We fit out pickup trucks for farms, plumbers and stone yards, whose people often load engines, pumps and blocks alone.
We need a hand-worked jib crane that bolts to the truck's bed, lifts a load and swings it aboard.

1. Volume is 1,500 cranes a year. Factory cost should stay under €450 each.
2. With the jib level, it carries 800 kg at 680 mm or more from its turning axis, and 400 kg at 1,050 mm or more. One person changes the reach, without load, using hand tools.
3. The heavy hook rises to at least 1.4 m above the bed, and lifts through at least 1.2 m under load.
4. A second, lighter hook lifts 200 kg through 6 m, for work over the side and into pits.
5. The loaded crane turns through a full circle. It can be locked against turning with the truck on a 3° slope.
6. One person works it, without power from the truck. No hand force exceeds 250 N.
7. The load stays where it is when the hands let go.
8. It mates with our bed reinforcement: eight M16 bolts, at the corners and side middles of a 220 mm square. The foot stays within 310 mm square.
9. With the jib level and at its short reach, nothing stands more than 1.7 m above the bed, because of car park barriers.
10. Mass is 80 kg at most, so that two fitters can place it.
11. Duty is ten full lifts a day, 200 days a year, for eight years, outdoors in rain, mud and road salt.
12. A proof load of 125 percent leaves no permanent set. People will also try to lift too much; that must not bend the crane.

# The design

**What the load does to the column**

1. *Design loads.* 800 kg is 7.85 kN. I size for 8.9 kN (907 kg) on the heavy hook, 13 percent more, to cover jerks. The long reach gets half of that, and the light hook 2.23 kN (227 kg). The heavy hook hangs 757 mm from the turning axis, so the column carries 8.9 × 0.757 = 6.7 kNm. At the long reach of 1,157 mm it carries 5.1 kNm, so the short reach governs.

**Lifting 1.2 m under a 1.7 m roof**

2. *A tilting boom.* A fixed level arm would need its hook pin at 1.77 m to hold the hook at 1.4 m, which already breaks the height limit. A boom that tilts gains height only while it lifts.
3. *A jack for the heavy hook.* A winch geared 40:13, with rope at 47.5 mm radius and a 226 mm crank, would need 7,850 × 47.5 × 13/40 / 226 = 536 N for 800 kg. A hand-pumped jack with a 36 mm piston and 12 mm plunger needs about 190 N at its handle, even for 8.9 kN.
4. *A mast that leans back 15°.* This puts the boom's pivot 249 mm behind the turning axis, so the boom is longer than the reach. On an upright mast, a 680 mm boom swinging 45° down and 40° up lifts only 0.92 m. Here the hook pin is 1,005 mm from the pivot and lifts 1.36 m.
5. *Jack position.* It pushes 317 mm from the pivot. The load asks 28 kN with the boom level and 32 kN at the bottom. The proof load asks about 35 kN there, so the overload valve is set at 36 kN. Its maker must confirm that it scatters by less than that gap. The 425 mm stroke gives the swing, and its ends are the boom's stops.

**A boom that must not grow heavy**

6. *Two box tubes.* The outer is 70 × 70 × 4 and the inner 60 × 60 × 4, with 1 mm of room on each side. One M12 bolt fixes the inner tube in either of two positions 400 mm apart. With that bolt out, 8 kg of extension could be pulled right out and fall on someone. So an M10 stop screw in the boom's roof, above the rope, runs in a slot in the inner tube's roof. It stops the tube 3 mm past either position, so that the bolt, with 1 mm of play, takes the load alone.
7. *A truss strap over a post.* If the extension is out when the valve opens, 8.1 kN hangs 1,088 mm beyond the ram. That is 8.8 kNm, or 419 MPa in the outer tube alone, past the 355 MPa yield of S355. An 8 mm wall would add 6 to 7 kg and leave no room for the inner tube. A 40 × 5 strap, 109 mm above the tube's middle, takes an estimated 40 kN and about half the moment.
8. *Pins.* The ram pin bends most: 18 kN per side × 13.5 mm = 243 Nm, or 604 MPa in 16 mm. Hence 10.9 bolts, with 940 MPa yield.

**Turning 6.7 kNm by hand**

9. *Bush above, roller bearing below.* They sit 217 mm apart and take 31 kN each. A slewing ring would do both jobs, but €450 must also buy a jack and a winch. A second bush on the 35 mm pintle would be cheaper still, but at friction 0.11 the handle would need about 295 N. With the roller bearing it needs 31,000 × 0.11 × 42.5 / 691 = 210 N. Once a worm drive turns the crane (check 5), the second bush can be weighed up again.
10. *Spindle.* It is turned from thick S355 tube and is hollow, so the screw that holds it down on the pintle goes in from above. The mast therefore bolts on afterwards, through two flanges.
11. *Flange bolts.* Six M10 bolts stand so that four work 61.5 mm from the middle, at 27 kN each. Tightened to 65 Nm they clamp with about 32 kN. Torque tightening scatters by more than that margin, so the clamping force must be measured, and larger bolts fitted if it falls short.
12. *Mast.* A 76.2 × 76.2 × 8 tube has 41 cm³, so its foot sees 163 MPa.
13. *Lock.* The tip of an M12 screw enters one of eight holes in the spindle. On a 3° slope it holds 353 Nm / 39.5 mm = 8.9 kN, or 117 MPa in shear. Over the 4 mm to its boss it also bends, at about 380 MPa, so its strength class must still be set.

**Six metres of rope through a tilting boom**

14. *A hand winch with a load brake* sits on the mast's back. The rope runs over a sheave on the boom's pivot, so tilting hardly changes its length, then through the boom to a tip sheave. The crank needs 2,230 × 47.5 × 13/40 / 226 = 152 N before friction.

**Making 1,500 a year**

- Plates, gussets, brackets and lugs: laser cut. The volume does not repay press tools.
- Mast head, winch seat and strap: laser cut and bent on the brake, with holes clear of the bends.
- Mast, boom, extension and handles: stock tube, sawn, drilled and slotted.
- Pedestal, spindle, pintle, sheaves and bosses: turned. The bush's seat is bored after welding, which would distort it.
- Grips: moulded in EPDM. Both long handles share one mould.
- Weldments: MIG welded in fixtures, then powder coated with bearing faces masked. The mast's foot is bevelled first, welded through its full wall, and dressed flush where the jack brackets follow.
- Bought: jack, winch, rope, chain, hooks, shackle, bearing, bushes, circlip, grease nipple and fasteners.

**Assembly**

1. Weld and coat pedestal, swivel, mast, boom and extension.
2. Press the bush into the pedestal, and the bearing into the spindle; fit its circlip.
3. Grease the spindle, lower it onto the pintle, and drive the end screw down through it. Fit the lock screw.
4. Bolt on the mast.
5. Hang the boom with its sheave and spacers on the pivot bolt, then pin the jack below and above.
6. Slide in the extension, with its tip sheave fitted, drive the stop screw down into its slot, and bolt it.
7. Fit slewing handle, winch, shackle, chain, rope and pump handle. Proof load.

**Check against the brief**

1. Cost: not costed. Stock tube, cut plate, a plain upper bush and a standard jack and winch serve it.
2. Reach: met, 757 and 1,157 mm with the jib level. It shortens as the boom tilts. Changing over takes one bolt and two spanners.
3. Hook: met, 1.57 m above the bed and 1.36 m of lift.
4. Light hook: met, 7.3 m of usable rope, on a winch rated at 290 kg on its fifth layer.
5. Turning: full circle, met. Locking on 3°: missed, except at eight positions. At these the lock holds by calculation if its screw is strong enough in bending, to be tested; between them the screw holds by friction alone. Unlocked there, a full load swings off by itself, as the bush's friction holds only 145 Nm. A self-locking worm drive for 353 + 145 = 498 Nm must replace the slewing handle, at more cost and weight. Its gearing, its housing and its seat on the pedestal have to be worked out. It must also survive the valve opening at the long reach: 8.1 kN × 1.157 m × sin 3° = 490 Nm, and 202 Nm of friction, make 692 Nm.
6. Hand force: 190 N pumping and 152 N cranking before friction, and up to 210 N turning on level ground. To be tested. Missed on a slope: at 3° a full load adds 353 Nm / 0.691 m = 511 N uphill, so loads of any size are turned on level ground only until that drive is in. A smaller one also has less friction to hold it, and swings off too.
7. Holding: valves and seals hold the jack, and the brake holds the winch. To be tested for creep. Missed on a slope, where the load swings, see 5.
8. Foot: met, 279 mm square with eight 17 mm holes on the given pattern.
9. Height: met, 1,523 mm with the jib level.
10. Mass: to be weighed, and missed once the worm drive is in. I aimed for 72 kg, but the pieces add up to about 78 kg before rope, weld beads and paint, which leaves almost nothing below the limit of 80. A worm drive for such a torque weighs more than that. Question to the buyer: may pedestal and mast be placed separately? If not, the steelwork must be lightened until crane and drive together keep to 80 kg.
11. Duty: 16,000 lifts are asked. A fillet weld at the mast's foot would last an estimated 20,000, too thin a margin for a weld that holds up the load. It is therefore full-penetration, which takes longer. That lifts its usual fatigue class from 36 to 45 MPa, so I estimate 20,000 × (45/36)³ = 39,000 lifts, to be tested; it needs regular inspection. The other welds, the pintle's first, need the same sum, and the makers of jack and winch must state their life. Coating and plating are to be tested in salt. The 2 mm gap above the pedestal lets mud in to the bush and needs a seal.
12. Proof load of 1,000 kg: 180 MPa at the mast's foot, to be tested. With the extension out and the valve opening, the mast reaches 228 MPa, the inner tube 300 beside its stop slot and the mast's flange about 335. That is only 6 percent under yield, on an estimate, so the flange needs a finer sum or more thickness. The flange bolts then carry 38 kN, above their clamping force but below yield. The swivel's flange and the base plate bend between weld and bolts, and are to be tested at the same load.

Trade-offs, some of them still open:

- The valve guards the steel, not the rating: 800 kg on the long reach is refused low down, but needs only 35 kN near level and passes. How to warn the user has yet to be worked out.
- The tip sheave bends the rope at 9 rope diameters, so the rope is a wearing part. A bending test must set when to replace it, before it drops a load.
- The rope clears the keyhole plate by 3 mm at the top of the lift, and the extension's bolt by 1 mm when run out. A load swinging by 1° closes the first gap, and the bolt's play in its holes takes half of the second, so the plate's corner must be cut back and the bolt set higher. Wound right up, its hook can brush the chain.
- With its bolt out the extension slides freely, and down a tilted boom it would strike the stop screw hard, so it is set with the boom level. Such a blow is to be tested.
- The keyhole's 32 mm eye is no wider than the chain's links, and paint narrows it, so it must be widened. Threading it is to be tested.
- One winch bolt lies under the drum and is turned with a spanner from the frame's open upper end.

**To do next**

The model that follows doesn't have the worm drive yet.

1. Before release: settle the worm drive and the other changes, and do every sum and test named above, the rope's included.
2. Alongside: get the buyer's answer, lighten the crane if it is no, and cost it.

design.py (build123d, millimetres) builds the pieces and their assembly, and ends with product, the parts list, where each made piece names the folder of its shop programs. Its other words: bodies: what moves as one, the first standing still; joins: how the copies of a body hold; joints: a tree, each at 0 in the pose drawn; after: joints that move first; holds_by: the pair that keeps a setting, or hand, or load; stops: copies that meet at the end of a range; loops: pins that close a linkage; couples: gears, screws, belts and cables; cables: drawn only; order: each copy with the way it comes from, and how far; show: about six seconds of the product at work; stands: false if it is held, hung or bolted down; mounted: what a wall, door or bench holds; comes_out: pulls right out; along: threaded on before the wire is fixed; edge: stands at a table's edge; in_place: wound, tied or threaded where it sits; carries: the load of its use; yearly: how many are made in a year; spec: the ratings, loads, sizes and flows of such a product. Part 1 of 2:

FILE: design.py
"""Truck jib crane: 907 kg on the chain hook, 227 kg on the winch rope."""
from math import asin, atan2, cos, degrees, pi, radians, sin, tan

from build123d import *

# Above the pedestal, pieces have X toward the boom's tip, Y across it and Z up.

PLATE = 8
PIN_HOLE, BOLT_HOLE, M10_HOLE = 16.5, 13, 11  # for the M16 pivot bolts, M12 cross bolts and M10 bolts
HEXAGONS = {10: (16, 6.4, 8.4), 12: (18, 7.5, 10.8), 16: (24, 10, 14.8)}  # across flats, head, nut
WASHERS = {10: (10.5, 20, 2), 12: (13, 24, 2.5), 16: (17, 30, 3)}  # ISO 7089
PITCHES = {10: 1.5, 12: 1.75, 16: 2}
PINS_L, PIN_THREAD = (120, 90, 80), 38

# Pedestal
BASE, ANCHOR_PITCH, ANCHOR_HOLE = 279, 110, 17  # holes for M16 anchor bolts
BASE_T = 10
DRAIN, DRAIN_AT = 12, 36  # in the mast flange's middle, and beside the pintle in the base plate
PEDESTAL_D, PEDESTAL_TOP = 101.6, 267
PEDESTAL_WALL, PEDESTAL_BORE, PEDESTAL_BORE_L = 8, 87, 92  # the raw tube is bored clear of the spindle's thick part
GUSSET_L, GUSSET_H, GUSSET_NOSE = 54, 48, 6
LOCK_Z, LOCK_D, LOCK_CORNER, LOCK_BEND, LOCK_R, LOCK_LEG = 222, 12, 112, 72, 18, 82
LOCK_BOSS_D, LOCK_BOSS_L, LOCK_BOSS_IN = 22, 18, PEDESTAL_BORE / 2
NIPPLE_D = 6

# Swivel: a bush in the pedestal's mouth and a roller bearing on a pintle at its foot take the moment; the bearing takes the weight too
SWIVEL_BUSH, SWIVEL_BUSH_L, SWIVEL_BUSH_OVER = (85, 90), 30, 0.09  # ISO 3547 wrapped bush, tight in an H7 seat
SEAT_DEPTH, MOUTH_L, LEAD_ANGLE = 33, 2, 20  # the bush's seat and its lead-in
BEARING_BORE, BEARING_D, BEARING_W, BEARING_Z = 35, 72, 23, 20  # spherical roller bearing 22207
CLIP_T, CLIP_LUG, CLIP_B, CLIP_HOLE, CLIP_GAP = 2.5, 7.8, 6.4, 3, 9.6  # DIN 472 circlip under its outer ring
CLIP_GROOVE_D, CLIP_GROOVE_W = 75, 2.65  # to DIN 472
PINTLE_D, PINTLE_COLLAR, PINTLE_SUNK, PINTLE_R, PINTLE_LEAD = 34.98, 45, 5, 1, 3  # g6, so that the bearing slides on
PINTLE_TOP, PINTLE_SCREW = BEARING_Z + BEARING_W - 0.5, 12  # just short of the inner ring, which the end washer clamps
END_WASHER = 44, 13.5, 4  # DIN 440 R; keeps the crane from lifting out of its pedestal
SPINDLE_WALL, SPINDLE_FOOT, SHOULDER_Z, SHOULDER_R, SPINDLE_EDGE = 25, 12, 269, 5, 1  # turned from tube as wide as the pedestal
SPINDLE_D, BAND_D, JOURNAL_D = 80, 84, 84.95  # shank, lock band and journal
BAND_Z, JOURNAL_Z, SPINDLE_RAMP = 200, 233, 4  # where these begin, each above a lead-in
NOTCHES, NOTCH_D, NOTCH_DEPTH = 8, 13, 5.5  # blind holes round the band, which take the lock screw's tip
LOCK_TIP = BAND_D / 2 - 5  # screwed home to its thread's end it stands clear of the hole's floor, and takes none of the bush's load
LOCK_THREAD = LOCK_BOSS_IN + LOCK_BOSS_L - LOCK_TIP
SPIGOT_D, SPIGOT_L, WELD_PLAY = 96, 5, 0.4  # centres the swivel flange, which lies on the step round it
FLANGE_D, FLANGE_Z, FLANGE_PCD, SWIVEL_FLANGE_T = 164, 311, 142, 10
MAST_FLANGE_T = 12
STEP_Z = FLANGE_Z - SWIVEL_FLANGE_T

# Mast
MAST, MAST_LEAN, MAST_RISE = 76.2, 15, 928
MAST_WALL, MAST_R = 8, 12  # hot-finished section to EN 10210, with the corners that this wall has
MAST_Z = FLANGE_Z + MAST_FLANGE_T
MAST_L = MAST_RISE / cos(radians(MAST_LEAN))
HEAD_L, HEAD_W, HEAD_H, HEAD_T, HEAD_R, HEAD_PIN = 85, 86, 104, 6, 8, 76
PIVOT_X, PIVOT_Z = -MAST_RISE * tan(radians(MAST_LEAN)), MAST_Z + MAST_RISE + HEAD_PIN
JACK_X, JACK_UP, BRACKET_R, BRACKET_H, BRACKET_TOE, BRACKET_Y = 58, 164, 22, 172, 43, 27
SEAT_L, SEAT_W, SEAT_H, SEAT_T, SEAT_R, SEAT_AT = 140, 56, 23, 4, 4, 792
WINCH_BOLTS = (-54, 0, 54)  # M10 in weld nuts, from the seat's middle
WELD_NUT_HOLE, WELD_NUT_COLLAR = 12.5, 1.15  # DIN 929 M10: the hole for its centring collar, and the collar's height
BOSS_D, BOSS_L, BOSS_AT = 30, 66, 665
SLEEVE_D, SLEEVE_WALL, SLEEVE_L, SLEEVE_AT = 30, 4, 60, 121

# Handles
HANDLE_D, SLEW_L, SLEW_OUT, SLEW_HANG = 20, 506, 27, 11
HANDLE_WALL = 4  # of both handles
BOSS_BORE, JOURNAL_PLAY, SLEW_JOURNAL_L, SLEW_STUD_L = 18, 0.2, 60, 27
STUD, STUD_LEAD, RELIEF_D, RELIEF_W = 12, 1.5, 9.4, 4  # the slewing pin's M12 end
DISC_D, DISC_BORE, DISC_T, DISC_H = 25, 12.2, 1.5, 1.65  # DIN 2093 A 25, pressed down from its free 2.05
PUMP_L, PUMP_LEAN, PUMP_X = 562, 9, -28
PUMP_SLOT_W, PUMP_SLOT_L = 6, 12  # turns the jack's release screw
GRIP_L, GRIP_WALL, GRIP_END, GRIP_TIGHT = 80, 2.5, 4, 1
KNOB_L, KNOB_NECK, KNOB_D = 70, 15, 20

# Boom: along it and above it from the pivot
BOOM, BOOM_WALL, BOOM_R, BOOM_REAR, BOOM_FRONT, BOOM_TILT = 70, 4, 6, -45, 935, 5.8
LUG_H, LUG_TOP, LUG_FOOT, LUG_DROP, PIVOT_LUG_Y, RAM_LUG_Y = 49, 85, 36, 18, 26.5, 20
BOOM_AXIS, BOOM_TOP = LUG_H + BOOM / 2, LUG_H + BOOM
RAM_AT, PIN_AT, TRAVEL = 317, 245, 400
SHEAVE_SLOT_W, SHEAVE_SLOT_END = 20, 190  # clears the mast sheave and the rope
POST, POST_WALL, POST_R, POST_H = 30, 3, 4, 72
VENT = 4  # lets the air out of the post as it is welded
STRAP_W, STRAP_T, STRAP_R, STRAP_REAR, STRAP_FRONT, STRAP_FOOT, STRAP_CROWN = 40, 5, 10, -13, 895, 57, 50

# Extension
ARM, ARM_WALL, ARM_R, ARM_TIP, TIP_AT = 60, 4, 6, 1160, 1120
ARM_REAR = 95  # the long tail shuts the boom's holes when the extension is drawn past them
ROPE_SLOT_W, ROPE_SLOT_L, TAIL_SLOT_L = 10, 55, 180  # in the floor, where the rope leaves at the tip and rises in at the tail
STOP_AT, STOP_D, STOP_PLAY, STOP_SLOT_W = 915, 10, 3, 13  # a screw in the boom's roof runs in a slot in the arm's; its play leaves the load to the cross bolt
PAD_L, PAD_W, PAD_T, PAD_AT = 85, 40, 6, 1008
KEY_W, KEY_L, KEY_AT, KEY_EYE, KEY_EYE_AT, KEY_SLOT, KEY_SLOT_END, KEY_PIN, KEY_HOLE = 48, 106, 1018, 32, 39, 10, 77, 91, 10.5
KEY_RAKE, KEY_R = 8, 10

# Rigging
ROPE, SHEAVE_W, SHEAVE_PLAY, SHEAVE_EDGE = 5, 15, 0.5, 0.5
GROOVE_R, GROOVE_ANGLE, GROOVE_LIP = 2.7, 45, 0.8  # the rope grooves' root, flare and rounded lips
MAST_SHEAVE_D, MAST_SHEAVE_DEPTH, MAST_SPACER_D = 115, 9, 34
TIP_SHEAVE_D, TIP_SHEAVE_DEPTH, TIP_SPACER_D = 49, 4.5, 18  # as large as the tube takes; its roof keeps the rope on
MAST_BUSH, TIP_BUSH, BUSH_OVER = (16, 18), (12, 14), 0.045  # ISO 3547 wrapped bushes, tight in H7 seats
MAST_SPACER_L = PIVOT_LUG_Y - PLATE / 2 - SHEAVE_W / 2 - SHEAVE_PLAY
PIVOT_SPACER_L = HEAD_W / 2 - HEAD_T - PIVOT_LUG_Y - PLATE / 2 - 2 * SHEAVE_PLAY  # between lug and cheek
TIP_SPACER_L = ARM / 2 - ARM_WALL - SHEAVE_W / 2 - SHEAVE_PLAY
CHAIN_D, CHAIN_P, CHAIN_W, CHAIN_N = 8, 41, 32, 6
SHACKLE_JAW, SHACKLE_L, SHACKLE_SWING = 16, 51, 18
HOOK_EYE, HOOK_WIRE, HOOK_HANG, HOOK_TWIST, HOOK_RIDE = 12.5, 8, 6, 35, 1.4
FERRULE_D, FERRULE_L, THIMBLE_R, THIMBLE_L, THIMBLE_WIRE, ROPE_DROP, ROPE_USABLE = 11, 32, 11, 78, 6, 35, 7300

# Jack: from its lower pin
JACK_TOP, JACK_CASE, RAM_D = 520, 67, 26
JACK_CLOSED, JACK_STROKE, JACK_FLOOR, PISTON_D, PISTON_L = 620, 425, 36, 36, 18
BARREL_X, LINK_Y, LINK_Z, SOCKET_DIP = 60, 28, 133, 9

# Winch: from the middle of its base, X up the mast and Z away from it
WINCH_W, WINCH_T, DRUM_X, DRUM_Z, DRUM_FLANGE, CRANK_R, CRANK_OUT, CRANK_ANGLE = 70, 3, 56, 86, 120, 226, 81, 28
DRUM_CORE, DRUM_W, DRUM_CHEEK = 50, 40, 2.5  # the rope's room lies evenly about the sheaves' plane
DRUM_D = DRUM_CORE + 8 * ROPE  # over four layers of rope
MODULE, PINION_TEETH, GEAR_TEETH, MESH_ANGLE = 3, 13, 40, 23
CENTRES = MODULE * (PINION_TEETH + GEAR_TEETH) / 2
SHAFT_X, SHAFT_Z = DRUM_X - CENTRES * cos(radians(MESH_ANGLE)), DRUM_Z - CENTRES * sin(radians(MESH_ANGLE))

FORKS = HEAD_W, 2 * BRACKET_Y + PLATE, 2 * RAM_LUG_Y + PLATE  # outside widths at the pivot pin, jack pin and ram pin

ON_END = (Align.CENTER, Align.CENTER, Align.MIN)
HANGING = (Align.CENTER, Align.CENTER, Align.MAX)


def tube(d, bore, length):
    with BuildPart() as part:
        Cylinder(d / 2, length, align=ON_END)
        Hole(bore / 2)
    return part.part


def box_section(size, wall, r):
    with BuildSketch() as section:
        RectangleRounded(size, size, r)
        RectangleRounded(size - 2 * wall, size - 2 * wall, r - wall, mode=Mode.SUBTRACT)
    return section.sketch


def hexagon(flats, height):
    with BuildPart() as part:
        with BuildSketch():
            RegularPolygon(flats / 2, 6, major_radius=False)
        extrude(amount=height)
        with BuildSketch(Plane.XZ):
            edge = 0.1 * flats
            Polygon((0, 0), (0.49 * flats, 0), (0.66 * flats, edge), (0.66 * flats, height - edge), (0.49 * flats, height), (0, height), align=None)
        revolve(mode=Mode.INTERSECT)
    return part.part


def make_base_plate():
    with BuildPart() as plate:
        with BuildSketch():
            RectangleRounded(BASE, BASE, 2)
            with Locations(*[(i * ANCHOR_PITCH, j * ANCHOR_PITCH) for i in (-1, 0, 1) for j in (-1, 0, 1) if i or j]):
                Circle(ANCHOR_HOLE / 2, mode=Mode.SUBTRACT)
            Circle((BEARING_BORE + WELD_PLAY) / 2, mode=Mode.SUBTRACT)
            with Locations((0, DRAIN_AT)):
                Circle(DRAIN / 2, mode=Mode.SUBTRACT)
        extrude(amount=BASE_T)
    return plate.part


def make_pintle():
    """Its collar stands on the base plate, at the origin; its foot is welded into the plate from below."""
    with BuildPart() as pintle:
        with BuildSketch(Plane.XZ) as half:
            seat, collar, shoulder, top = PINTLE_D / 2, PINTLE_COLLAR / 2, BEARING_Z - BASE_T, PINTLE_TOP - BASE_T
            Polygon((0, -PINTLE_SUNK), (seat, -PINTLE_SUNK), (seat, 0), (collar, 0), (collar, shoulder), (seat, shoulder),
                    (seat, top - PINTLE_LEAD), (seat - PINTLE_LEAD * tan(radians(LEAD_ANGLE)), top), (0, top), align=None)
            fillet(half.vertices().sort_by_distance((seat, shoulder))[0], PINTLE_R)
        revolve()
        Hole(PINTLE_SCREW / 2)
    return pintle.part


def make_pedestal():
    top, seat = PEDESTAL_TOP - BASE_T, SWIVEL_BUSH[1] / 2
    with BuildPart() as pedestal:
        add(tube(PEDESTAL_D, PEDESTAL_D - 2 * PEDESTAL_WALL, top))
        with Locations((0, 0, top)):
            Cylinder(PEDESTAL_BORE / 2, PEDESTAL_BORE_L, align=HANGING, mode=Mode.SUBTRACT)
            Cylinder(seat, SEAT_DEPTH, align=HANGING, mode=Mode.SUBTRACT)
            Cone(seat, seat + MOUTH_L * tan(radians(LEAD_ANGLE)), MOUTH_L, align=HANGING, mode=Mode.SUBTRACT)
        for side, d in ((-90, LOCK_BOSS_D), (90, NIPPLE_D)):
            with Locations((0, 0, LOCK_Z - BASE_T)):
                Cylinder(d / 2, PEDESTAL_D, rotation=(0, side, 0), align=ON_END, mode=Mode.SUBTRACT)
    return pedestal.part


def make_gusset():
    with BuildPart() as gusset:
        with BuildSketch():
            Polygon((0, GUSSET_NOSE), (GUSSET_NOSE, 0), (GUSSET_L, 0), (GUSSET_L, GUSSET_NOSE),
                    (GUSSET_NOSE, GUSSET_H), (0, GUSSET_H), align=None)  # the cut corner clears the tube's weld
        extrude(amount=PLATE)
    return gusset.part


def make_lock_boss():
    return tube(LOCK_BOSS_D, LOCK_D, LOCK_BOSS_L)


def make_lock_screw():
    corner = Vector(LOCK_CORNER - LOCK_TIP, 0)
    with BuildPart() as screw:
        with BuildLine():
            FilletPolyline((0, 0), corner, corner + Vector(LOCK_LEG, 0).rotate(Axis.Z, LOCK_BEND), radius=LOCK_R)
        with BuildSketch(Plane.YZ):
            Circle(LOCK_D / 2)
        sweep()
        chamfer(screw.faces().filter_by(GeomType.PLANE).edges(), 0.5)
    return screw.part


def grip(bar, neck, d, length):
    """A closed rubber grip; the bar's end meets its floor at the origin."""
    with BuildPart() as part:
        with BuildSketch(Plane.XZ) as half:
            Polygon((0, -GRIP_END), (d / 2, -GRIP_END), (neck / 2, length - GRIP_END), (0, length - GRIP_END), align=None)
            fillet(half.vertices().group_by(Axis.Y)[0].sort_by(Axis.X)[-1], 3)
        revolve()
        Cylinder((bar - GRIP_TIGHT) / 2, length, align=ON_END, mode=Mode.SUBTRACT)
    return part.part


def make_lock_grip():
    return grip(LOCK_D, KNOB_NECK, KNOB_D, KNOB_L)


def make_handle_grip():
    return grip(HANDLE_D, HANDLE_D + 2 * GRIP_WALL, HANDLE_D + 2 * GRIP_WALL, GRIP_L)


def spindle_shank():
    """(diameter, height) from the foot to the top of the journal."""
    return [(SPINDLE_D - 2 * SPINDLE_EDGE, SPINDLE_FOOT), (SPINDLE_D, SPINDLE_FOOT + SPINDLE_RAMP), (SPINDLE_D, BAND_Z - 3 * SPINDLE_RAMP),
            (BAND_D, BAND_Z), (BAND_D, JOURNAL_Z - SPINDLE_RAMP), (JOURNAL_D, JOURNAL_Z), (JOURNAL_D, SHOULDER_Z)]


def make_spindle():
    """Its heights are those above the floor."""
    head = [(PEDESTAL_D, SHOULDER_Z), (PEDESTAL_D, STEP_Z), (SPIGOT_D, STEP_Z), (SPIGOT_D, STEP_Z + SPIGOT_L), (0, STEP_Z + SPIGOT_L)]
    with BuildPart() as spindle:
        with BuildSketch(Plane.XZ) as half:
            Polygon((0, SPINDLE_FOOT), *[(d / 2, z) for d, z in spindle_shank() + head], align=None)
            fillet(half.vertices().sort_by_distance((JOURNAL_D / 2, SHOULDER_Z))[0], SHOULDER_R)
        revolve()
        Cylinder(PEDESTAL_D / 2 - SPINDLE_WALL, FLANGE_Z, align=ON_END, mode=Mode.SUBTRACT)
        Cylinder(BEARING_D / 2, BEARING_Z + BEARING_W, align=ON_END, mode=Mode.SUBTRACT)
        with Locations((0, 0, BEARING_Z)):
            Cylinder(CLIP_GROOVE_D / 2, CLIP_GROOVE_W, align=HANGING, mode=Mode.SUBTRACT)
        with Locations((0, 0, SPINDLE_FOOT)):
            Cone((BEARING_D + SPINDLE_EDGE) / 2, BEARING_D / 2, SPINDLE_EDGE, align=ON_END, mode=Mode.SUBTRACT)
        with PolarLocations(BAND_D / 2 - NOTCH_DEPTH, NOTCHES), Locations(Pos(0, 0, LOCK_Z) * Rot(0, -90, 0)):
            Cylinder(NOTCH_D / 2, NOTCH_D, align=HANGING, mode=Mode.SUBTRACT)
            Cone(NOTCH_D / 2, 0, 0.3 * NOTCH_D, align=ON_END, mode=Mode.SUBTRACT)  # the drill's point
    return spindle.part


def flange(bore, t):
    with BuildPart() as part:
        add(tube(FLANGE_D, bore, t))
        with PolarLocations(FLANGE_PCD / 2, 6, start_angle=30):
            Hole(M10_HOLE / 2)
    return part.part


def make_swivel_flange():
    return flange(SPIGOT_D + WELD_PLAY, SWIVEL_FLANGE_T)


def make_mast_flange():
    return flange(DRAIN, MAST_FLANGE_T)


def make_mast():
    with BuildPart() as mast:
        with BuildSketch(Plane.XY.offset(-MAST)):
            add(box_section(MAST, MAST_WALL, MAST_R))
        extrude(amount=MAST_L + 2 * MAST)
        for z, keep in ((0, Keep.TOP), (MAST_L, Keep.BOTTOM)):  # both ends are level when it leans
            split(bisect_by=Plane(Pos(0, 0, z) * Rot(0, MAST_LEAN, 0)), keep=keep)
    return mast.part


def channel(length, width, height, t, r):
    """A U bent from plate, along X and open upward."""
    with BuildPart() as part:
        with BuildSketch(Plane.YZ):
            with Locations((0, height)):
                RectangleRounded(width, 2 * height, r + t)
                RectangleRounded(width - 2 * t, 2 * (height - t), r, mode=Mode.SUBTRACT)
        extrude(amount=length / 2, both=True)
        split(bisect_by=Plane.XY.offset(height), keep=Keep.BOTTOM)
    return part.part


def make_mast_head():
    with BuildPart() as head:
        add(channel(HEAD_L, HEAD_W, HEAD_H, HEAD_T, HEAD_R))
        with Locations(Pos(0, 0, HEAD_PIN) * Rot(90, 0, 0)):
            Hole(PIN_HOLE / 2)
    return head.part


def make_jack_bracket():
    face, slope = MAST / 2 / cos(radians(MAST_LEAN)), tan(radians(MAST_LEAN))
    with BuildPart() as bracket:
        with BuildSketch():
            with BuildLine():
                nose = CenterArc((JACK_X, JACK_UP), BRACKET_R, -20, 120)
                Polyline(nose @ 1, (face - BRACKET_H * slope, BRACKET_H), (face, 0), (BRACKET_TOE, 0), nose @ 0)
            make_face()
            with Locations((JACK_X, JACK_UP)):
                Circle(PIN_HOLE / 2, mode=Mode.SUBTRACT)
        extrude(amount=PLATE)
    return bracket.part


def make_winch_seat():
    with BuildPart() as seat:
        add(channel(SEAT_L, SEAT_W, SEAT_H, SEAT_T, SEAT_R))
        with Locations(*[(x, 0) for x in WINCH_BOLTS]):
            Hole(WELD_NUT_HOLE / 2)
    return seat.part


def make_handle_boss():
    return tube(BOSS_D, BOSS_BORE, BOSS_L)


def make_handle_sleeve():
    return tube(SLEEVE_D, SLEEVE_D - 2 * SLEEVE_WALL, SLEEVE_L)


def make_slewing_pin():
    """Its shoulder is at the origin, its mitre above it, and its journal, relief and threaded stud below."""
    with BuildPart() as pin:
        Cylinder((BOSS_BORE - JOURNAL_PLAY) / 2, SLEW_JOURNAL_L, align=HANGING)
        chamfer(pin.edges().sort_by(Axis.Z)[0], STUD_LEAD)
        Cylinder(STUD / 2, SLEW_JOURNAL_L + SLEW_STUD_L, align=HANGING)
        chamfer(pin.edges().sort_by(Axis.Z)[0], STUD_LEAD)
        with Locations((0, 0, -SLEW_JOURNAL_L - RELIEF_W)):
            add(tube(BOSS_BORE, RELIEF_D, RELIEF_W), mode=Mode.SUBTRACT)
        Cylinder(HANDLE_D / 2, SLEW_OUT + HANDLE_D, align=ON_END)
        split(bisect_by=Plane((0, 0, SLEW_OUT), z_dir=(1, 0, 1)), keep=Keep.BOTTOM)
    return pin.part


def make_slewing_handle():
    with BuildPart() as handle:
        with Locations((0, 0, -HANDLE_D)):
            add(tube(HANDLE_D, HANDLE_D - 2 * HANDLE_WALL, SLEW_L + HANDLE_D))
        split(bisect_by=Plane((0, 0, 0), z_dir=(-1, 0, 1)))
    return handle.part


def make_pump_handle():
    with BuildPart() as handle:
        add(tube(HANDLE_D, HANDLE_D - 2 * HANDLE_WALL, PUMP_L))
        with BuildSketch(Plane.XZ):
            SlotOverall(2 * PUMP_SLOT_L, PUMP_SLOT_W, rotation=90)
        extrude(amount=HANDLE_D, both=True, mode=Mode.SUBTRACT)
    return handle.part

def make_boom():
    with BuildPart() as boom:
        with BuildSketch(Plane.YZ.offset(BOOM_REAR)):
            add(box_section(BOOM, BOOM_WALL, BOOM_R))
        extrude(amount=BOOM_FRONT - BOOM_REAR)
        with Locations(*[Pos(x, 0, 0) * Rot(90, 0, 0) for x in (PIN_AT, PIN_AT + TRAVEL)]):
            Hole(BOLT_HOLE / 2)
        with BuildSketch():
            with Locations((BOOM_REAR, 0)):
                SlotOverall(2 * (SHEAVE_SLOT_END - BOOM_REAR), SHEAVE_SLOT_W)
        extrude(amount=-BOOM, mode=Mode.SUBTRACT)
        with Locations((RAM_AT, 0, 0)):
            Cylinder(VENT / 2, BOOM, align=ON_END, mode=Mode.SUBTRACT)  # vents the post
        with Locations((STOP_AT, 0, 0)):
            Cylinder(WELD_NUT_HOLE / 2, BOOM, align=ON_END, mode=Mode.SUBTRACT)  # for the stop screw and its weld nut
    return boom.part


def make_lug():
    with BuildPart() as lug:
        with BuildSketch() as outline:
            Polygon((-LUG_FOOT / 2, -LUG_DROP), (LUG_FOOT / 2, -LUG_DROP), (LUG_TOP / 2, LUG_H), (-LUG_TOP / 2, LUG_H), align=None)
            fillet(outline.vertices().group_by(Axis.Y)[0], 4)
            Circle(PIN_HOLE / 2, mode=Mode.SUBTRACT)
        extrude(amount=PLATE)
    return lug.part


def make_post():
    with BuildPart() as post:
        with BuildSketch():
            add(box_section(POST, POST_WALL, POST_R))
        extrude(amount=POST_H)
    return post.part


def strap_corners():
    """The middle of the strap's thickness, above the boom's top."""
    low, high = STRAP_T / 2, POST_H + STRAP_T / 2
    return [(STRAP_REAR, low), (STRAP_REAR + STRAP_FOOT, low), (RAM_AT - STRAP_CROWN / 2, high),
            (RAM_AT + STRAP_CROWN / 2, high), (STRAP_FRONT - STRAP_FOOT, low), (STRAP_FRONT, low)]

def make_truss_strap():
    with BuildPart() as strap:
        with BuildLine(Plane.XZ):
            FilletPolyline(*strap_corners(), radius=STRAP_R + STRAP_T / 2)
        with BuildSketch(Plane.YZ.offset(STRAP_REAR)):
            Rectangle(STRAP_W, STRAP_T, align=(Align.CENTER, Align.MIN))
        sweep()
    return strap.part


def make_extension():
    with BuildPart() as arm:
        with BuildSketch(Plane.YZ.offset(ARM_REAR)):
            add(box_section(ARM, ARM_WALL, ARM_R))
        extrude(amount=ARM_TIP - ARM_REAR)
        with Locations(*[Pos(x, 0, 0) * Rot(90, 0, 0) for x in (PIN_AT, TIP_AT)]):
            Hole(BOLT_HOLE / 2)
        with BuildSketch():
            with Locations((ARM_TIP, 0)):
                SlotOverall(2 * ROPE_SLOT_L, ROPE_SLOT_W)
            with Locations((ARM_REAR, 0)):
                SlotOverall(2 * TAIL_SLOT_L, ROPE_SLOT_W)
        extrude(amount=-ARM, mode=Mode.SUBTRACT)
        with BuildSketch():  # the stop screw's slot, in the roof
            with Locations((STOP_AT - TRAVEL / 2, 0)):
                SlotOverall(TRAVEL + 2 * STOP_PLAY + STOP_D, STOP_SLOT_W)
        extrude(amount=ARM, mode=Mode.SUBTRACT)
    return arm.part


def make_pad():
    with BuildPart() as pad:
        with BuildSketch():
            RectangleRounded(PAD_L, PAD_W, 2)
        extrude(amount=PAD_T)
    return pad.part


def make_keyhole_plate():
    with BuildPart() as plate:
        with BuildSketch() as outline:
            side, rise = KEY_W / 2, KEY_W / 2 * tan(radians(KEY_RAKE))
            Polygon((-side, -KEY_L), (side, -KEY_L), (side, rise), (-side, -rise), align=None)
            fillet(outline.vertices().group_by(Axis.Y)[0], KEY_R)
            with Locations((0, -KEY_EYE_AT)):
                Circle(KEY_EYE / 2, mode=Mode.SUBTRACT)
            with Locations((0, -(KEY_EYE_AT + KEY_SLOT_END) / 2)):
                SlotOverall(KEY_SLOT_END - KEY_EYE_AT, KEY_SLOT, rotation=90, mode=Mode.SUBTRACT)
            with Locations((0, -KEY_PIN)):
                Circle(KEY_HOLE / 2, mode=Mode.SUBTRACT)
        extrude(amount=PAD_T)
    return plate.part


def sheave(d, seat, depth):
    root, flank = d / 2 - depth + GROOVE_R, radians(GROOVE_ANGLE / 2)
    with BuildPart() as part:
        with BuildSketch(Plane.XZ) as half:
            with Locations((seat / 2, 0)):
                Rectangle((d - seat) / 2, SHEAVE_W, align=(Align.MIN, Align.CENTER))
            chamfer(half.vertices(), SHEAVE_EDGE)
            with BuildLine():
                arc = CenterArc((root, 0), GROOVE_R, 90 + GROOVE_ANGLE / 2, 180 - GROOVE_ANGLE)
                mouth = GROOVE_R / cos(flank) + depth * tan(flank)
                Polyline(arc @ 1, (root + depth, -mouth), (root + depth, mouth), arc @ 0)
            make_face(mode=Mode.SUBTRACT)
            fillet(half.vertices().group_by(Axis.X)[-1].sort_by(Axis.Y)[1:3], GROOVE_LIP)
        revolve()
    return part.part


def make_mast_sheave():
    return sheave(MAST_SHEAVE_D, MAST_BUSH[1], MAST_SHEAVE_DEPTH)


def make_tip_sheave():
    return sheave(TIP_SHEAVE_D, TIP_BUSH[1], TIP_SHEAVE_DEPTH)


def make_mast_spacer():
    return tube(MAST_SPACER_D, PIN_HOLE, MAST_SPACER_L)


def make_pivot_spacer():
    return tube(MAST_SPACER_D, PIN_HOLE, PIVOT_SPACER_L)


def make_tip_spacer():
    return tube(TIP_SPACER_D, BOLT_HOLE, TIP_SPACER_L)


# Bought parts

def make_bolt(d, length):
    with BuildPart() as bolt:
        Cylinder(d / 2, length, align=HANGING)
        chamfer(bolt.edges().sort_by(Axis.Z)[0], 0.6)
        add(hexagon(*HEXAGONS[d][:2]))
    return bolt.part


def make_lock_nut(d, crown=0.3):
    flats, _, height = HEXAGONS[d]
    with BuildPart() as nut:
        add(hexagon(flats, height))
        with Locations((0, 0, height)):
            Cone(0.47 * flats, 0.4 * flats, crown * d, align=ON_END)
        Hole(d / 2)
    return nut.part


def make_washer(d):
    bore, outside, thickness = WASHERS[d]
    return tube(outside, bore, thickness)


def make_disc_spring():
    with BuildPart() as disc:
        with BuildSketch(Plane.XZ):
            Polygon((DISC_D / 2, 0), (DISC_D / 2, DISC_T), (DISC_BORE / 2, DISC_H), (DISC_BORE / 2, DISC_H - DISC_T), align=None)
        revolve()
    return disc.part


def make_weld_nut():
    with BuildPart() as nut:
        add(hexagon(17, 8))
        Cylinder(WELD_NUT_HOLE / 2 - 0.05, WELD_NUT_COLLAR, align=HANGING)
        Hole(10 / 2)
    return nut.part


def make_bush(bore, d, length=SHEAVE_W, over=BUSH_OVER):
    return tube(d + over, bore + over, length)


def make_bearing_inner():
    with BuildPart() as ring:
        Sphere(0.45 * BEARING_D - 0.03)
        Box(BEARING_D, BEARING_D, BEARING_W - 3, mode=Mode.INTERSECT)
        Cylinder(PINTLE_COLLAR / 2, BEARING_W)
        Hole(BEARING_BORE / 2)
        chamfer(ring.edges().filter_by(GeomType.CIRCLE).group_by(SortBy.RADIUS)[0], 1.1)
    return ring.part


def make_bearing_outer():
    with BuildPart() as ring:
        Cylinder(BEARING_D / 2, BEARING_W)
        chamfer(ring.edges().filter_by(GeomType.CIRCLE), 1.1)
        Sphere(0.45 * BEARING_D, mode=Mode.SUBTRACT)
    return ring.part


def make_circlip():
    outer = CLIP_GROOVE_D / 2
    reach, across = outer - CLIP_LUG + CLIP_HOLE, CLIP_GAP / 2 + CLIP_HOLE
    turn = asin(across / reach)
    with BuildPart() as ring:
        with BuildSketch() as flat:
            Circle(outer + CLIP_B)
            with Locations((0, -0.2 * CLIP_B)):
                Circle(outer - 0.8 * CLIP_B, mode=Mode.SUBTRACT)  # the ring thins toward its lugs
            with Locations(Rot(0, 0, degrees(turn)) * Pos(-CLIP_GAP / 4, -outer)):
                Rectangle(2 * CLIP_HOLE + CLIP_GAP / 2, 2 * CLIP_LUG)
            mirror(about=Plane.YZ)
            Circle(outer, mode=Mode.INTERSECT)
            Rectangle(CLIP_GAP, 2 * outer, align=(Align.CENTER, Align.MAX), mode=Mode.SUBTRACT)
            fillet(flat.vertices(), 0.2 * CLIP_B)
            with Locations(*[(side * across, -reach * cos(turn)) for side in (-1, 1)]):
                Circle(CLIP_HOLE / 2, mode=Mode.SUBTRACT)
        extrude(amount=CLIP_T)
    return ring.part


def make_grease_nipple():
    with BuildPart() as nipple:
        with BuildSketch(Plane.XZ):
            Polygon((1.25, -5.5), (NIPPLE_D / 2, -5.5), (NIPPLE_D / 2, 14.5), (2.45, 16), (2.45, 17.5), (3.25, 18.5), (3.25, 19.5), (1.6, 22), (1.25, 22), align=None)
        revolve()
        add(hexagon(7, 4))
    return nipple.part


def make_jack_body():
    sole = 29
    with BuildPart() as body:
        for y in (-10, 22):  # clevis
            with BuildSketch(Plane.XZ.offset(-y)):
                Circle(19)
                Rectangle(38, sole, align=(Align.CENTER, Align.MIN))
                Circle(PIN_HOLE / 2, mode=Mode.SUBTRACT)
            extrude(amount=12)
        with BuildSketch(Plane.XY.offset(sole)):
            with Locations((18, 0)):
                RectangleRounded(120, 76, 8)
        extrude(amount=5)
        with BuildSketch(Plane.XZ) as half:  # base, reservoir and top nut
            Polygon((0, sole), (38, sole), (37, 69), (JACK_CASE / 2, 69), (JACK_CASE / 2, JACK_TOP - 17), (28, JACK_TOP - 17), (27, JACK_TOP), (0, JACK_TOP), align=None)
            fillet(half.vertices().filter_by(lambda v: v.X > 26 and v.Y > 60 and (v.X, v.Y) not in ((JACK_CASE / 2, 69), (28, JACK_TOP - 17))), 3)
        revolve()
        with Locations((BARREL_X, 0, sole)):
            Cone(17.5, 15, 41, align=ON_END)  # pump boss
            Cylinder(11.5, 85, align=ON_END)  # pump barrel
            Box(BARREL_X, 22, 34, align=(Align.MAX, Align.CENTER, Align.MIN))
        with BuildSketch(Plane.YZ.offset(BARREL_X)):  # link
            Polygon((8, sole), (LINK_Y + 9, sole), (LINK_Y + 6, 70), (LINK_Y + 6, LINK_Z), (LINK_Y - 6, LINK_Z), (LINK_Y - 6, 64), (8, 64), align=None)
            with Locations((LINK_Y, LINK_Z)):
                Circle(6)
                Circle(3.1, mode=Mode.SUBTRACT)
        extrude(amount=6, both=True)
        with Locations(Pos(-12, 0, 48) * Rot(90, 0, 0)):  # release screw and its drive pin
            Cylinder(11, 44, align=ON_END)
            Cylinder(5, 60, align=ON_END)
            with Locations((0, 0, 54)):
                Cylinder(2, 20, rotation=(90, 0, 0))
        with Locations(Pos(12, 0, 48) * Rot(90, 0, 0)):  # overload valve and its cap
            Cylinder(10, 41, align=ON_END)
            with Locations((0, 0, 39)):
                Cylinder(5.5, 2, align=ON_END, mode=Mode.SUBTRACT)
        with Locations(Pos(0, 0, JACK_TOP - 90) * Rot(0, -90, 0)):
            Cylinder(6, JACK_CASE / 2 + 3, align=ON_END)  # filler plug
        with Locations((0, 0, JACK_FLOOR + 20)):
            Cylinder(RAM_D / 2 + 0.1, JACK_TOP, align=ON_END, mode=Mode.SUBTRACT)
        with Locations((0, 0, JACK_FLOOR)):
            Cylinder(PISTON_D / 2 + 0.1, PISTON_L + JACK_STROKE, align=ON_END, mode=Mode.SUBTRACT)
        with Locations((BARREL_X, 0, 70)):
            Cylinder(6.1, 50, align=ON_END, mode=Mode.SUBTRACT)
    return body.part


def make_jack_ram():
    """Its pin is at the origin."""
    with BuildPart() as ram:
        with Locations((0, 0, JACK_FLOOR - JACK_CLOSED)):
            Cylinder(RAM_D / 2, JACK_CLOSED - JACK_FLOOR + 19, align=ON_END)
            Cylinder(PISTON_D / 2, PISTON_L, align=ON_END)
        chamfer(ram.edges().sort_by(Axis.Z)[-1], 1.5)
        with Locations(Rot(90, 0, 0)):
            Hole(PIN_HOLE / 2)
    return ram.part


def make_jack_socket():
    """It rocks about X on the link's pin."""
    with BuildPart() as socket:
        for x in (-9.5, 6.5):
            with BuildSketch(Plane.YZ.offset(x)) as ear:
                Polygon((-52, -9), (8, -9), (8, 8), (3, 14), (-56, 14), align=None)
                fillet(ear.vertices().group_by(Axis.Y)[0], 6)
            extrude(amount=3)
        with Locations(Pos(0, 3, 20.5) * Rot(90, 0, 0)):
            Cylinder(13.5, 62, align=ON_END)
            with Locations((0, 0, 3)):
                Cylinder(HANDLE_D / 2 + 0.5, 62, align=ON_END, mode=Mode.SUBTRACT)
        with Locations((0, 0, 0), (0, -LINK_Y, 0)):
            Cylinder(3, 23, rotation=(0, 90, 0))
    return socket.part


def make_jack_plunger():
    with BuildPart() as plunger:
        Cylinder(6, 55, align=HANGING)
        with BuildSketch(Plane.YZ):
            with Locations((1.5, 0)):
                SlotCenterToCenter(4, 11)
        extrude(amount=6, both=True)
        with BuildSketch(Plane.YZ):
            with Locations((1.5, 0)):
                SlotCenterToCenter(4, 6.2)
        extrude(amount=7, both=True, mode=Mode.SUBTRACT)
    return plunger.part


def make_winch_frame():
    side, guard = WINCH_W / 2, MODULE * GEAR_TEETH / 2 + 4
    with BuildPart() as frame:
        with BuildSketch(Plane.XZ):
            Polygon((-SEAT_L / 2 - 4, 0), (SEAT_L / 2, 0), (SEAT_L / 2, 10), (DRUM_X + 38, DRUM_Z - 42), (DRUM_X, DRUM_Z + 40),
                    (-58, 112), (-SEAT_L / 2 + 2, 102), align=None)
            with Locations((DRUM_X, DRUM_Z)):
                Circle(guard)
        extrude(amount=side, both=True)
        with Locations((0, 0, WINCH_T)):
            Box(400, WINCH_W - 2 * WINCH_T, 200, align=ON_END, mode=Mode.SUBTRACT)
        with BuildSketch(Plane.XZ.offset(side + 2)):  # gear guard
            with Locations((DRUM_X, DRUM_Z)):
                Circle(guard + 1.5)
                with Locations((20, 25)):
                    Rectangle(90, 60, align=(Align.CENTER, Align.MIN), mode=Mode.INTERSECT)
        extrude(amount=-16)
        with Locations(Pos(DRUM_X, WINCH_T - side, DRUM_Z) * Rot(-90, 0, 0)):
            Cylinder(guard, 20, align=ON_END, mode=Mode.SUBTRACT)
        with BuildSketch(Plane.XZ.offset(side)):  # cover of the brake and pawl
            with Locations((SHAFT_X, SHAFT_Z + 2)):
                RectangleRounded(68, 90, 14)
        extrude(amount=24)
        fillet(frame.faces().sort_by(Axis.Y)[0].edges(), 3)
        with Locations(*[Pos(SHAFT_X + x, -side - 24, SHAFT_Z + z) * Rot(90, 0, 0) for x, z in ((-21, 33), (21, -29))]):
            Cone(4, 3, 1.5, align=ON_END)  # the cover's screws
        with BuildSketch(Plane.XY.offset(WINCH_T)):  # rolled rib that stiffens the near side plate
            with Locations((10 - SEAT_L / 2, -side)):
                Circle(8)
                Rectangle(16, 8, align=(Align.CENTER, Align.MAX), mode=Mode.INTERSECT)
        extrude(amount=94)
        with Locations(*[Pos(x, 0, z) * Rot(90, 0, 0) for x, z in ((DRUM_X, DRUM_Z), (SHAFT_X, SHAFT_Z))]):
            Hole(7.1)
        with Locations(*[(x, 0) for x in WINCH_BOLTS]):
            Cylinder(M10_HOLE / 2, 2 * WINCH_T, mode=Mode.SUBTRACT)
    return frame.part


def gear(teeth, angle):
    """A spur gear inside the winch's near side plate, with a tooth at that angle; straight flanks"""
    flank = [(MODULE * (teeth / 2 + up), MODULE * half) for up, half in ((-1.6, 0.72), (0, 0.7), (0.9, 0.25))]
    with BuildPart() as part:
        with BuildSketch(Plane.XY.offset(DRUM_W / 2 + DRUM_CHEEK + 0.5)):
            Circle(MODULE * (teeth / 2 - 1.25))
            with PolarLocations(0, teeth, start_angle=angle):
                Polygon(*[(x, -y) for x, y in flank], *flank[::-1], align=None)
        extrude(amount=8.5)
    return part.part


def make_winch_drum():
    with BuildPart() as drum:
        Cylinder(7, WINCH_W + 4)
        Cylinder(DRUM_CORE / 2, WINCH_W - 2 * WINCH_T - 1)
        Cylinder(DRUM_D / 2, DRUM_W)
        with Locations(*[(0, 0, side * (DRUM_W + DRUM_CHEEK) / 2) for side in (1, -1)]):
            Cylinder(DRUM_FLANGE / 2, DRUM_CHEEK)
        add(gear(GEAR_TEETH, MESH_ANGLE + 180 + 180 / GEAR_TEETH))
    return drum.part


def make_winch_crank():
    """It turns about Z, with its arm along X."""
    hub = WINCH_W / 2 + 24.5
    with BuildPart() as crank:
        with Locations((0, 0, -WINCH_W / 2 - 3)):
            Cylinder(7, WINCH_W + 73, align=ON_END)
        add(gear(PINION_TEETH, MESH_ANGLE + CRANK_ANGLE))
        with Locations((0, 0, hub)):
            Cylinder(21, 8, align=ON_END)  # brake hub
            Cylinder(16, 24, align=ON_END)
            with Locations((0, 0, 24)):
                add(hexagon(19, 8))
            with Locations((0, 0, 40)):
                Cylinder(13, 6, align=ON_END)  # retaining washer and its screw
                Cylinder(5, 8, align=ON_END)
        with BuildSketch(Plane.XZ):  # arm, set out past the slewing handle
            Polygon((0, hub + 7), (32, hub + 7), (52, CRANK_OUT - 6), (CRANK_R, CRANK_OUT - 6), (CRANK_R, CRANK_OUT),
                    (50, CRANK_OUT), (30, hub + 13), (0, hub + 13), align=None)
        extrude(amount=14, both=True)
        with Locations((CRANK_R, 0, CRANK_OUT)):
            Cylinder(14, 6, align=HANGING)
            Cylinder(8, 98, align=ON_END)  # the grip's spindle
    return crank.part


def make_winch_grip():
    with BuildPart() as part:
        with BuildSketch(Plane.XZ):
            with BuildLine():
                Polyline((13, 6), (14, 4), (14, 0), (8, 0), (8, 97), (12, 97), (14, 94), (13, 90))
                ThreePointArc((13, 90), (15, 48), (13, 6))
            make_face()
        revolve()
    return part.part


def make_shackle():
    """Its pin runs along Y through the origin."""
    r = (SHACKLE_JAW + CHAIN_D) / 2
    with BuildPart() as shackle:
        with BuildLine(Plane.YZ):
            Line((-r, 0), (-r, r - SHACKLE_L))
            ThreePointArc((-r, r - SHACKLE_L), (0, -SHACKLE_L), (r, r - SHACKLE_L))
            Line((r, r - SHACKLE_L), (r, 0))
        with BuildSketch():
            with Locations((0, -r)):
                Circle(CHAIN_D / 2 - 0.05)
        sweep()
        with Locations((0, -r, 0), (0, r, 0)):
            Cylinder(9, CHAIN_D, rotation=(90, 0, 0))
        with Locations(Rot(90, 0, 0)):
            Hole(KEY_HOLE / 2)
    return shackle.part


def make_chain():
    r = (CHAIN_W - CHAIN_D) / 2
    side = (CHAIN_P + CHAIN_D) / 2 - r
    with BuildPart() as link:
        with BuildLine(Plane.XZ):
            Line((-r, 0), (-r, side))
            ThreePointArc((-r, side), (0, side + r), (r, side))
            Line((r, side), (r, -side))
            ThreePointArc((r, -side), (0, -side - r), (-r, -side))
            Line((-r, -side), (-r, 0))
        with BuildSketch():
            with Locations((-r, 0)):
                Circle(CHAIN_D / 2 - 0.01)
        sweep()
    return Part([Pos(0, 0, -CHAIN_P * (i + 0.5)) * Rot(0, 0, 90 * (i % 2)) * link.part.solid() for i in range(CHAIN_N)])


def make_hook():
    """Forged eye hook with a spring latch; the eye's middle is at the origin."""
    rows = [(0, -13.5, 3.5, 3.5), (3, -25, 7, 6), (13, -38, 8.5, 6.5), (22, -56, 9, 7), (16, -75, 9.5, 7),  # x, z, half depth, half width
            (0, -82, 10, 7), (-15, -75, 8, 6.5), (-21, -59, 6, 5.5), (-22, -47, 4.5, 4), (-23, -39, 3, 3)]
    spine = Spline(*[(x, 0, z) for x, z, _, _ in rows])
    with BuildPart() as hook:
        for x, z, deep, wide in rows:
            with BuildSketch(Plane((x, 0, z), x_dir=(0, 1, 0), z_dir=spine.tangent_at(spine.param_at_point((x, 0, z))))):
                Ellipse(wide, deep)
        loft()
        Torus(HOOK_EYE, HOOK_WIRE / 2, rotation=(90, 0, 0))
        with BuildSketch(Plane.XZ):  # latch
            SlotCenterPoint((-4, -24), (-10, -24), 8)
            Polygon((-14, -24), (-18, -55), (-14, -55), (-9, -24), align=None)
        extrude(amount=3, both=True)
        with Locations((-10, 0, -24)):
            Cylinder(2.5, 9, rotation=(90, 0, 0))  # its rivet
    return hook.part


def make_rope_eye():
    """Pressed sleeve and thimble; the rope leaves at the origin."""
    with BuildPart() as eye:
        with BuildLine(Plane.XZ):
            bow = CenterArc((0, THIMBLE_R - THIMBLE_L), THIMBLE_R, 166, 208)
            for end, leg in ((0, -36), (1, 36)):
                Line(bow @ end, bow @ end + (bow % end) * leg)
        with BuildSketch(Plane((0, 0, -THIMBLE_L), z_dir=(1, 0, 0))):
            Circle(THIMBLE_WIRE / 2)
        sweep()
        Cylinder(FERRULE_D / 2 + 0.5, FERRULE_L + 4, align=HANGING)
    return eye.part


# Places

def near(y):
    """On the side at -Y, with Z pointing outward."""
    return Pos(0, -y, 0) * Rot(90, 0, 0)


def far(y):
    return Pos(0, y, 0) * Rot(-90, 0, 0)


def point(place, x=0, y=0, z=0):
    return list((place * Pos(x, y, z)).position)


def way(place, x, y, z):
    return list(Vector(point(place, x, y, z)) - place.position)


def plumb(place):
    return Pos(place.position) * CRANE


CRANE = Rot(0, 0, -90)
LOCK = Pos(-LOCK_TIP, 0, LOCK_Z) * Rot(0, 0, 180) * Rot(-90, 0, 0)
LOCK_END = LOCK * Pos(LOCK_CORNER - LOCK_TIP, 0, 0) * Rot(0, 0, LOCK_BEND) * Pos(LOCK_LEG, 0, 0) * Rot(0, -90, 0)
FLANGE_BOLTS = [CRANE * Rot(0, 0, 30 + 60 * i) * Pos(FLANGE_PCD / 2, 0, FLANGE_Z) * Rot(0, 0, 90) for i in range(6)]
FOOT = CRANE * Pos(0, 0, MAST_Z)
LEANING = FOOT * Rot(0, -MAST_LEAN, 0)
WINCH = LEANING * Pos(-MAST / 2 - SEAT_H, 0, SEAT_AT) * Rot(0, -90, 0)
SEAT = WINCH * Rot(180, 0, 0)
DRUM = WINCH * Pos(DRUM_X, 0, DRUM_Z) * near(0)
CRANK = WINCH * Pos(SHAFT_X, 0, SHAFT_Z) * near(0) * Rot(0, 0, -CRANK_ANGLE)
BOSS = LEANING * Pos(-(MAST + BOSS_D) / 2, 0, BOSS_AT)

SLEW_PIN = BOSS * Rot(0, MAST_LEAN - SLEW_HANG, 0) * near(BOSS_L / 2) * Rot(0, 0, -90)
SLEW_TUBE = SLEW_PIN * Pos(0, 0, SLEW_OUT) * Rot(0, 90, 0)
PUMP = FOOT * Pos(PUMP_X, -(MAST + SLEEVE_D) / 2, HANDLE_D / 2 * sin(radians(PUMP_LEAN))) * Rot(0, -PUMP_LEAN, 0)
PIVOT = CRANE * Pos(PIVOT_X, 0, PIVOT_Z)
JIB = PIVOT * Rot(0, BOOM_TILT, 0)
RAM_PIN, CROSS_PIN, TIP = JIB * Pos(RAM_AT, 0, 0), JIB * Pos(PIN_AT, 0, BOOM_AXIS), JIB * Pos(TIP_AT, 0, BOOM_AXIS)
JACK_PIN = FOOT * Pos(JACK_X, 0, JACK_UP)
JACK_SPAN = RAM_PIN.position - JACK_PIN.position
JACK_PINS = JACK_SPAN.length
JACK = JACK_PIN * Rot(0, degrees(atan2(-JACK_SPAN.Y, JACK_SPAN.Z)), 0)
SOCKET = JACK * Pos(BARREL_X, LINK_Y, LINK_Z) * Rot(SOCKET_DIP, 0, 0)
PLUNGER = JACK * Pos(BARREL_X, 0, LINK_Z - LINK_Y * sin(radians(SOCKET_DIP)))
PAD = JIB * Pos(PAD_AT, 0, BOOM_AXIS - ARM / 2 - PAD_T)
KEY = PAD * Pos(KEY_AT - PAD_AT, 0, 0) * Rot(0, KEY_RAKE, 0)
SHACKLE = plumb(KEY * Pos(0, 0, -KEY_PIN)) * Rot(0, SHACKLE_SWING, 0)
BOW = plumb(SHACKLE * Pos(0, 0, -SHACKLE_L))
CHAIN_HOOK = BOW * Pos(0, 0, CHAIN_D / 2 - CHAIN_N * CHAIN_P + HOOK_WIRE / 2 - HOOK_EYE + HOOK_RIDE) * Rot(0, 0, HOOK_TWIST) * Rot(0, HOOK_HANG, 0)
MAST_ROPE_R, TIP_ROPE_R = (MAST_SHEAVE_D + ROPE) / 2 - MAST_SHEAVE_DEPTH, (TIP_SHEAVE_D + ROPE) / 2 - TIP_SHEAVE_DEPTH

DRUM_ROPE_R = (DRUM_D + ROPE) / 2
RISE, RUN = Rot(0, 26, 0), Rot(0, -2.8, 0)  # the rope's slant up to the mast sheave, and on through the boom
FALL = plumb(TIP) * Pos(TIP_ROPE_R, 0, 0)
ROPE_EYE = FALL * Pos(0, 0, -ROPE_DROP)
ROPE_HOOK = ROPE_EYE * Pos(0, 0, -THIMBLE_L + (THIMBLE_WIRE + HOOK_WIRE) / 2 - HOOK_EYE) * Rot(0, 0, 90) * Rot(0, HOOK_HANG, 0)
PINS = list(zip((PIVOT, JACK_PIN, RAM_PIN), FORKS))

if __name__ == "__main__":
    gusset, lock_nut, bracket, lug = make_gusset(), make_lock_nut(12), make_jack_bracket(), make_lug()
    washer, small_washer, hook = make_washer(16), make_washer(12), make_hook()
    mast_spacer, tip_spacer = make_mast_spacer(), make_tip_spacer()
    assembly = Compound(children=[
        make_base_plate(),  # Base plate-1
        Pos(0, 0, BASE_T) * make_pintle(),  # Pintle-1
        Pos(0, 0, BASE_T) * make_pedestal(),  # Pedestal-1
        *[Rot(0, 0, 45 + 90 * i) * Pos(PEDESTAL_D / 2, 0, BASE_T) * near(-PLATE / 2) * gusset for i in range(4)],  # Gusset
        Pos(-LOCK_BOSS_IN, 0, LOCK_Z) * Rot(0, -90, 0) * make_lock_boss(),  # Lock boss-1
        Pos(PEDESTAL_D / 2, 0, LOCK_Z) * Rot(0, 90, 0) * make_grease_nipple(),  # Grease nipple-1
        LOCK * make_lock_screw(),  # Lock screw-1
        LOCK_END * make_lock_grip(),  # Lock grip-1
        Pos(0, 0, PEDESTAL_TOP - SEAT_DEPTH) * make_bush(*SWIVEL_BUSH, SWIVEL_BUSH_L, SWIVEL_BUSH_OVER),  # Swivel bush-1
        Pos(0, 0, BEARING_Z + BEARING_W / 2) * make_bearing_inner(),  # Bearing inner-1
        Pos(0, 0, BEARING_Z + BEARING_W / 2) * make_bearing_outer(),  # Bearing outer-1
        Pos(0, 0, BEARING_Z - CLIP_GROOVE_W) * make_circlip(),  # Bore circlip-1
        Pos(0, 0, BEARING_Z + BEARING_W) * tube(*END_WASHER),  # End washer-1
        Pos(0, 0, BEARING_Z + BEARING_W + END_WASHER[2]) * make_bolt(PINTLE_SCREW, 25),  # End screw-1
        make_spindle(),  # Spindle-1
        CRANE * Pos(0, 0, STEP_Z) * make_swivel_flange(),  # Swivel flange-1
        CRANE * Pos(0, 0, FLANGE_Z) * make_mast_flange(),  # Mast flange-1
        *[place * Pos(0, 0, MAST_FLANGE_T + 2) * make_bolt(10, 40) for place in FLANGE_BOLTS],  # Flange bolt
        *[place * Pos(0, 0, z) * make_washer(10) for z in (-SWIVEL_FLANGE_T - 2, MAST_FLANGE_T) for place in FLANGE_BOLTS],  # Flange washer
        *[place * Pos(0, 0, -SWIVEL_FLANGE_T - 2) * Rot(180, 0, 0) * make_lock_nut(10, 0.16) for place in FLANGE_BOLTS],  # Flange nut
        LEANING * make_mast(),  # Mast-1
        PIVOT * Pos(0, 0, -HEAD_PIN) * make_mast_head(),  # Mast head-1
        *[FOOT * near(y - PLATE / 2) * bracket for y in (BRACKET_Y, -BRACKET_Y)],  # Jack bracket
        SEAT * make_winch_seat(),  # Winch seat-1
        BOSS * near(-BOSS_L / 2) * make_handle_boss(),  # Handle boss-1
        PUMP * Pos(0, 0, SLEEVE_AT) * make_handle_sleeve(),  # Handle sleeve-1
        SLEW_PIN * make_slewing_pin(),  # Slewing pin-1
        SLEW_TUBE * make_slewing_handle(),  # Slewing handle-1
        SLEW_TUBE * Pos(0, 0, SLEW_L) * Rot(180, 0, 0) * make_handle_grip(),  # Slewing grip-1
        BOSS * far(BOSS_L / 2) * make_disc_spring(),  # Disc spring-1
        BOSS * far(BOSS_L / 2 + DISC_H) * small_washer,  # Washer M12-1
        BOSS * far(BOSS_L / 2 + DISC_H + 2.5) * lock_nut,  # Lock nut M12-1
        PUMP * make_pump_handle(),  # Pump handle-1
        PUMP * Pos(0, 0, PUMP_L) * Rot(180, 0, 0) * make_handle_grip(),  # Pump grip-1
        JIB * Pos(0, 0, BOOM_AXIS) * make_boom(),  # Boom-1
        *[place * near(side * y - PLATE / 2) * lug for place, y in ((JIB, PIVOT_LUG_Y), (RAM_PIN, RAM_LUG_Y)) for side in (1, -1)],  # Lug
        JIB * Pos(RAM_AT, 0, BOOM_TOP) * make_post(),  # Post-1
        JIB * Pos(0, 0, BOOM_TOP) * make_truss_strap(),  # Truss strap-1
        PIVOT * near(FORKS[0] / 2 + 3) * make_bolt(16, PINS_L[0]),  # Pivot pin-1
        JACK_PIN * near(FORKS[1] / 2 + 3) * make_bolt(16, PINS_L[1]),  # Jack pin-1
        RAM_PIN * near(FORKS[2] / 2 + 3) * make_bolt(16, PINS_L[2]),  # Ram pin-1
        *[place * side(fork / 2) * washer for side in (near, far) for place, fork in PINS],  # Washer M16
        *[place * far(fork / 2 + 3) * make_lock_nut(16) for place, fork in PINS],  # Pin nut
        *[PIVOT * side(PIVOT_LUG_Y + PLATE / 2 + SHEAVE_PLAY) * make_pivot_spacer() for side in (near, far)],  # Pivot spacer
        PIVOT * near(0) * make_mast_sheave(),  # Mast sheave-1
        PIVOT * near(-SHEAVE_W / 2) * make_bush(*MAST_BUSH),  # Mast bush-1
        *[PIVOT * side((SHEAVE_W + SHEAVE_PLAY) / 2) * mast_spacer for side in (near, far)],  # Mast spacer
        JACK * make_jack_body(),  # Jack body-1
        JACK * Pos(0, 0, JACK_PINS) * make_jack_ram(),  # Jack ram-1
        SOCKET * make_jack_socket(),  # Jack socket-1
        PLUNGER * make_jack_plunger(),  # Jack plunger-1
        JIB * Pos(0, 0, BOOM_AXIS) * make_extension(),  # Extension-1
        PAD * make_pad(),  # Pad-1
        KEY * near(-PAD_T / 2) * make_keyhole_plate(),  # Keyhole plate-1
        CROSS_PIN * near(BOOM / 2 + 2.5) * make_bolt(12, 90),  # Extension bolt-1
        CROSS_PIN * near(BOOM / 2) * small_washer,  # Washer M12-2
        CROSS_PIN * far(BOOM / 2) * lock_nut,  # Extension nut-1
        TIP * near(ARM / 2) * make_bolt(12, 80),  # Tip bolt-1
        TIP * far(ARM / 2) * small_washer,  # Washer M12-3
        TIP * far(ARM / 2 + 2.5) * lock_nut,  # Lock nut M12-2
        TIP * near(0) * make_tip_sheave(),  # Tip sheave-1
        TIP * near(-SHEAVE_W / 2) * make_bush(*TIP_BUSH),  # Tip bush-1
        *[TIP * side((SHEAVE_W + SHEAVE_PLAY) / 2) * tip_spacer for side in (near, far)],  # Tip spacer
        SHACKLE * make_shackle(),  # Shackle-1
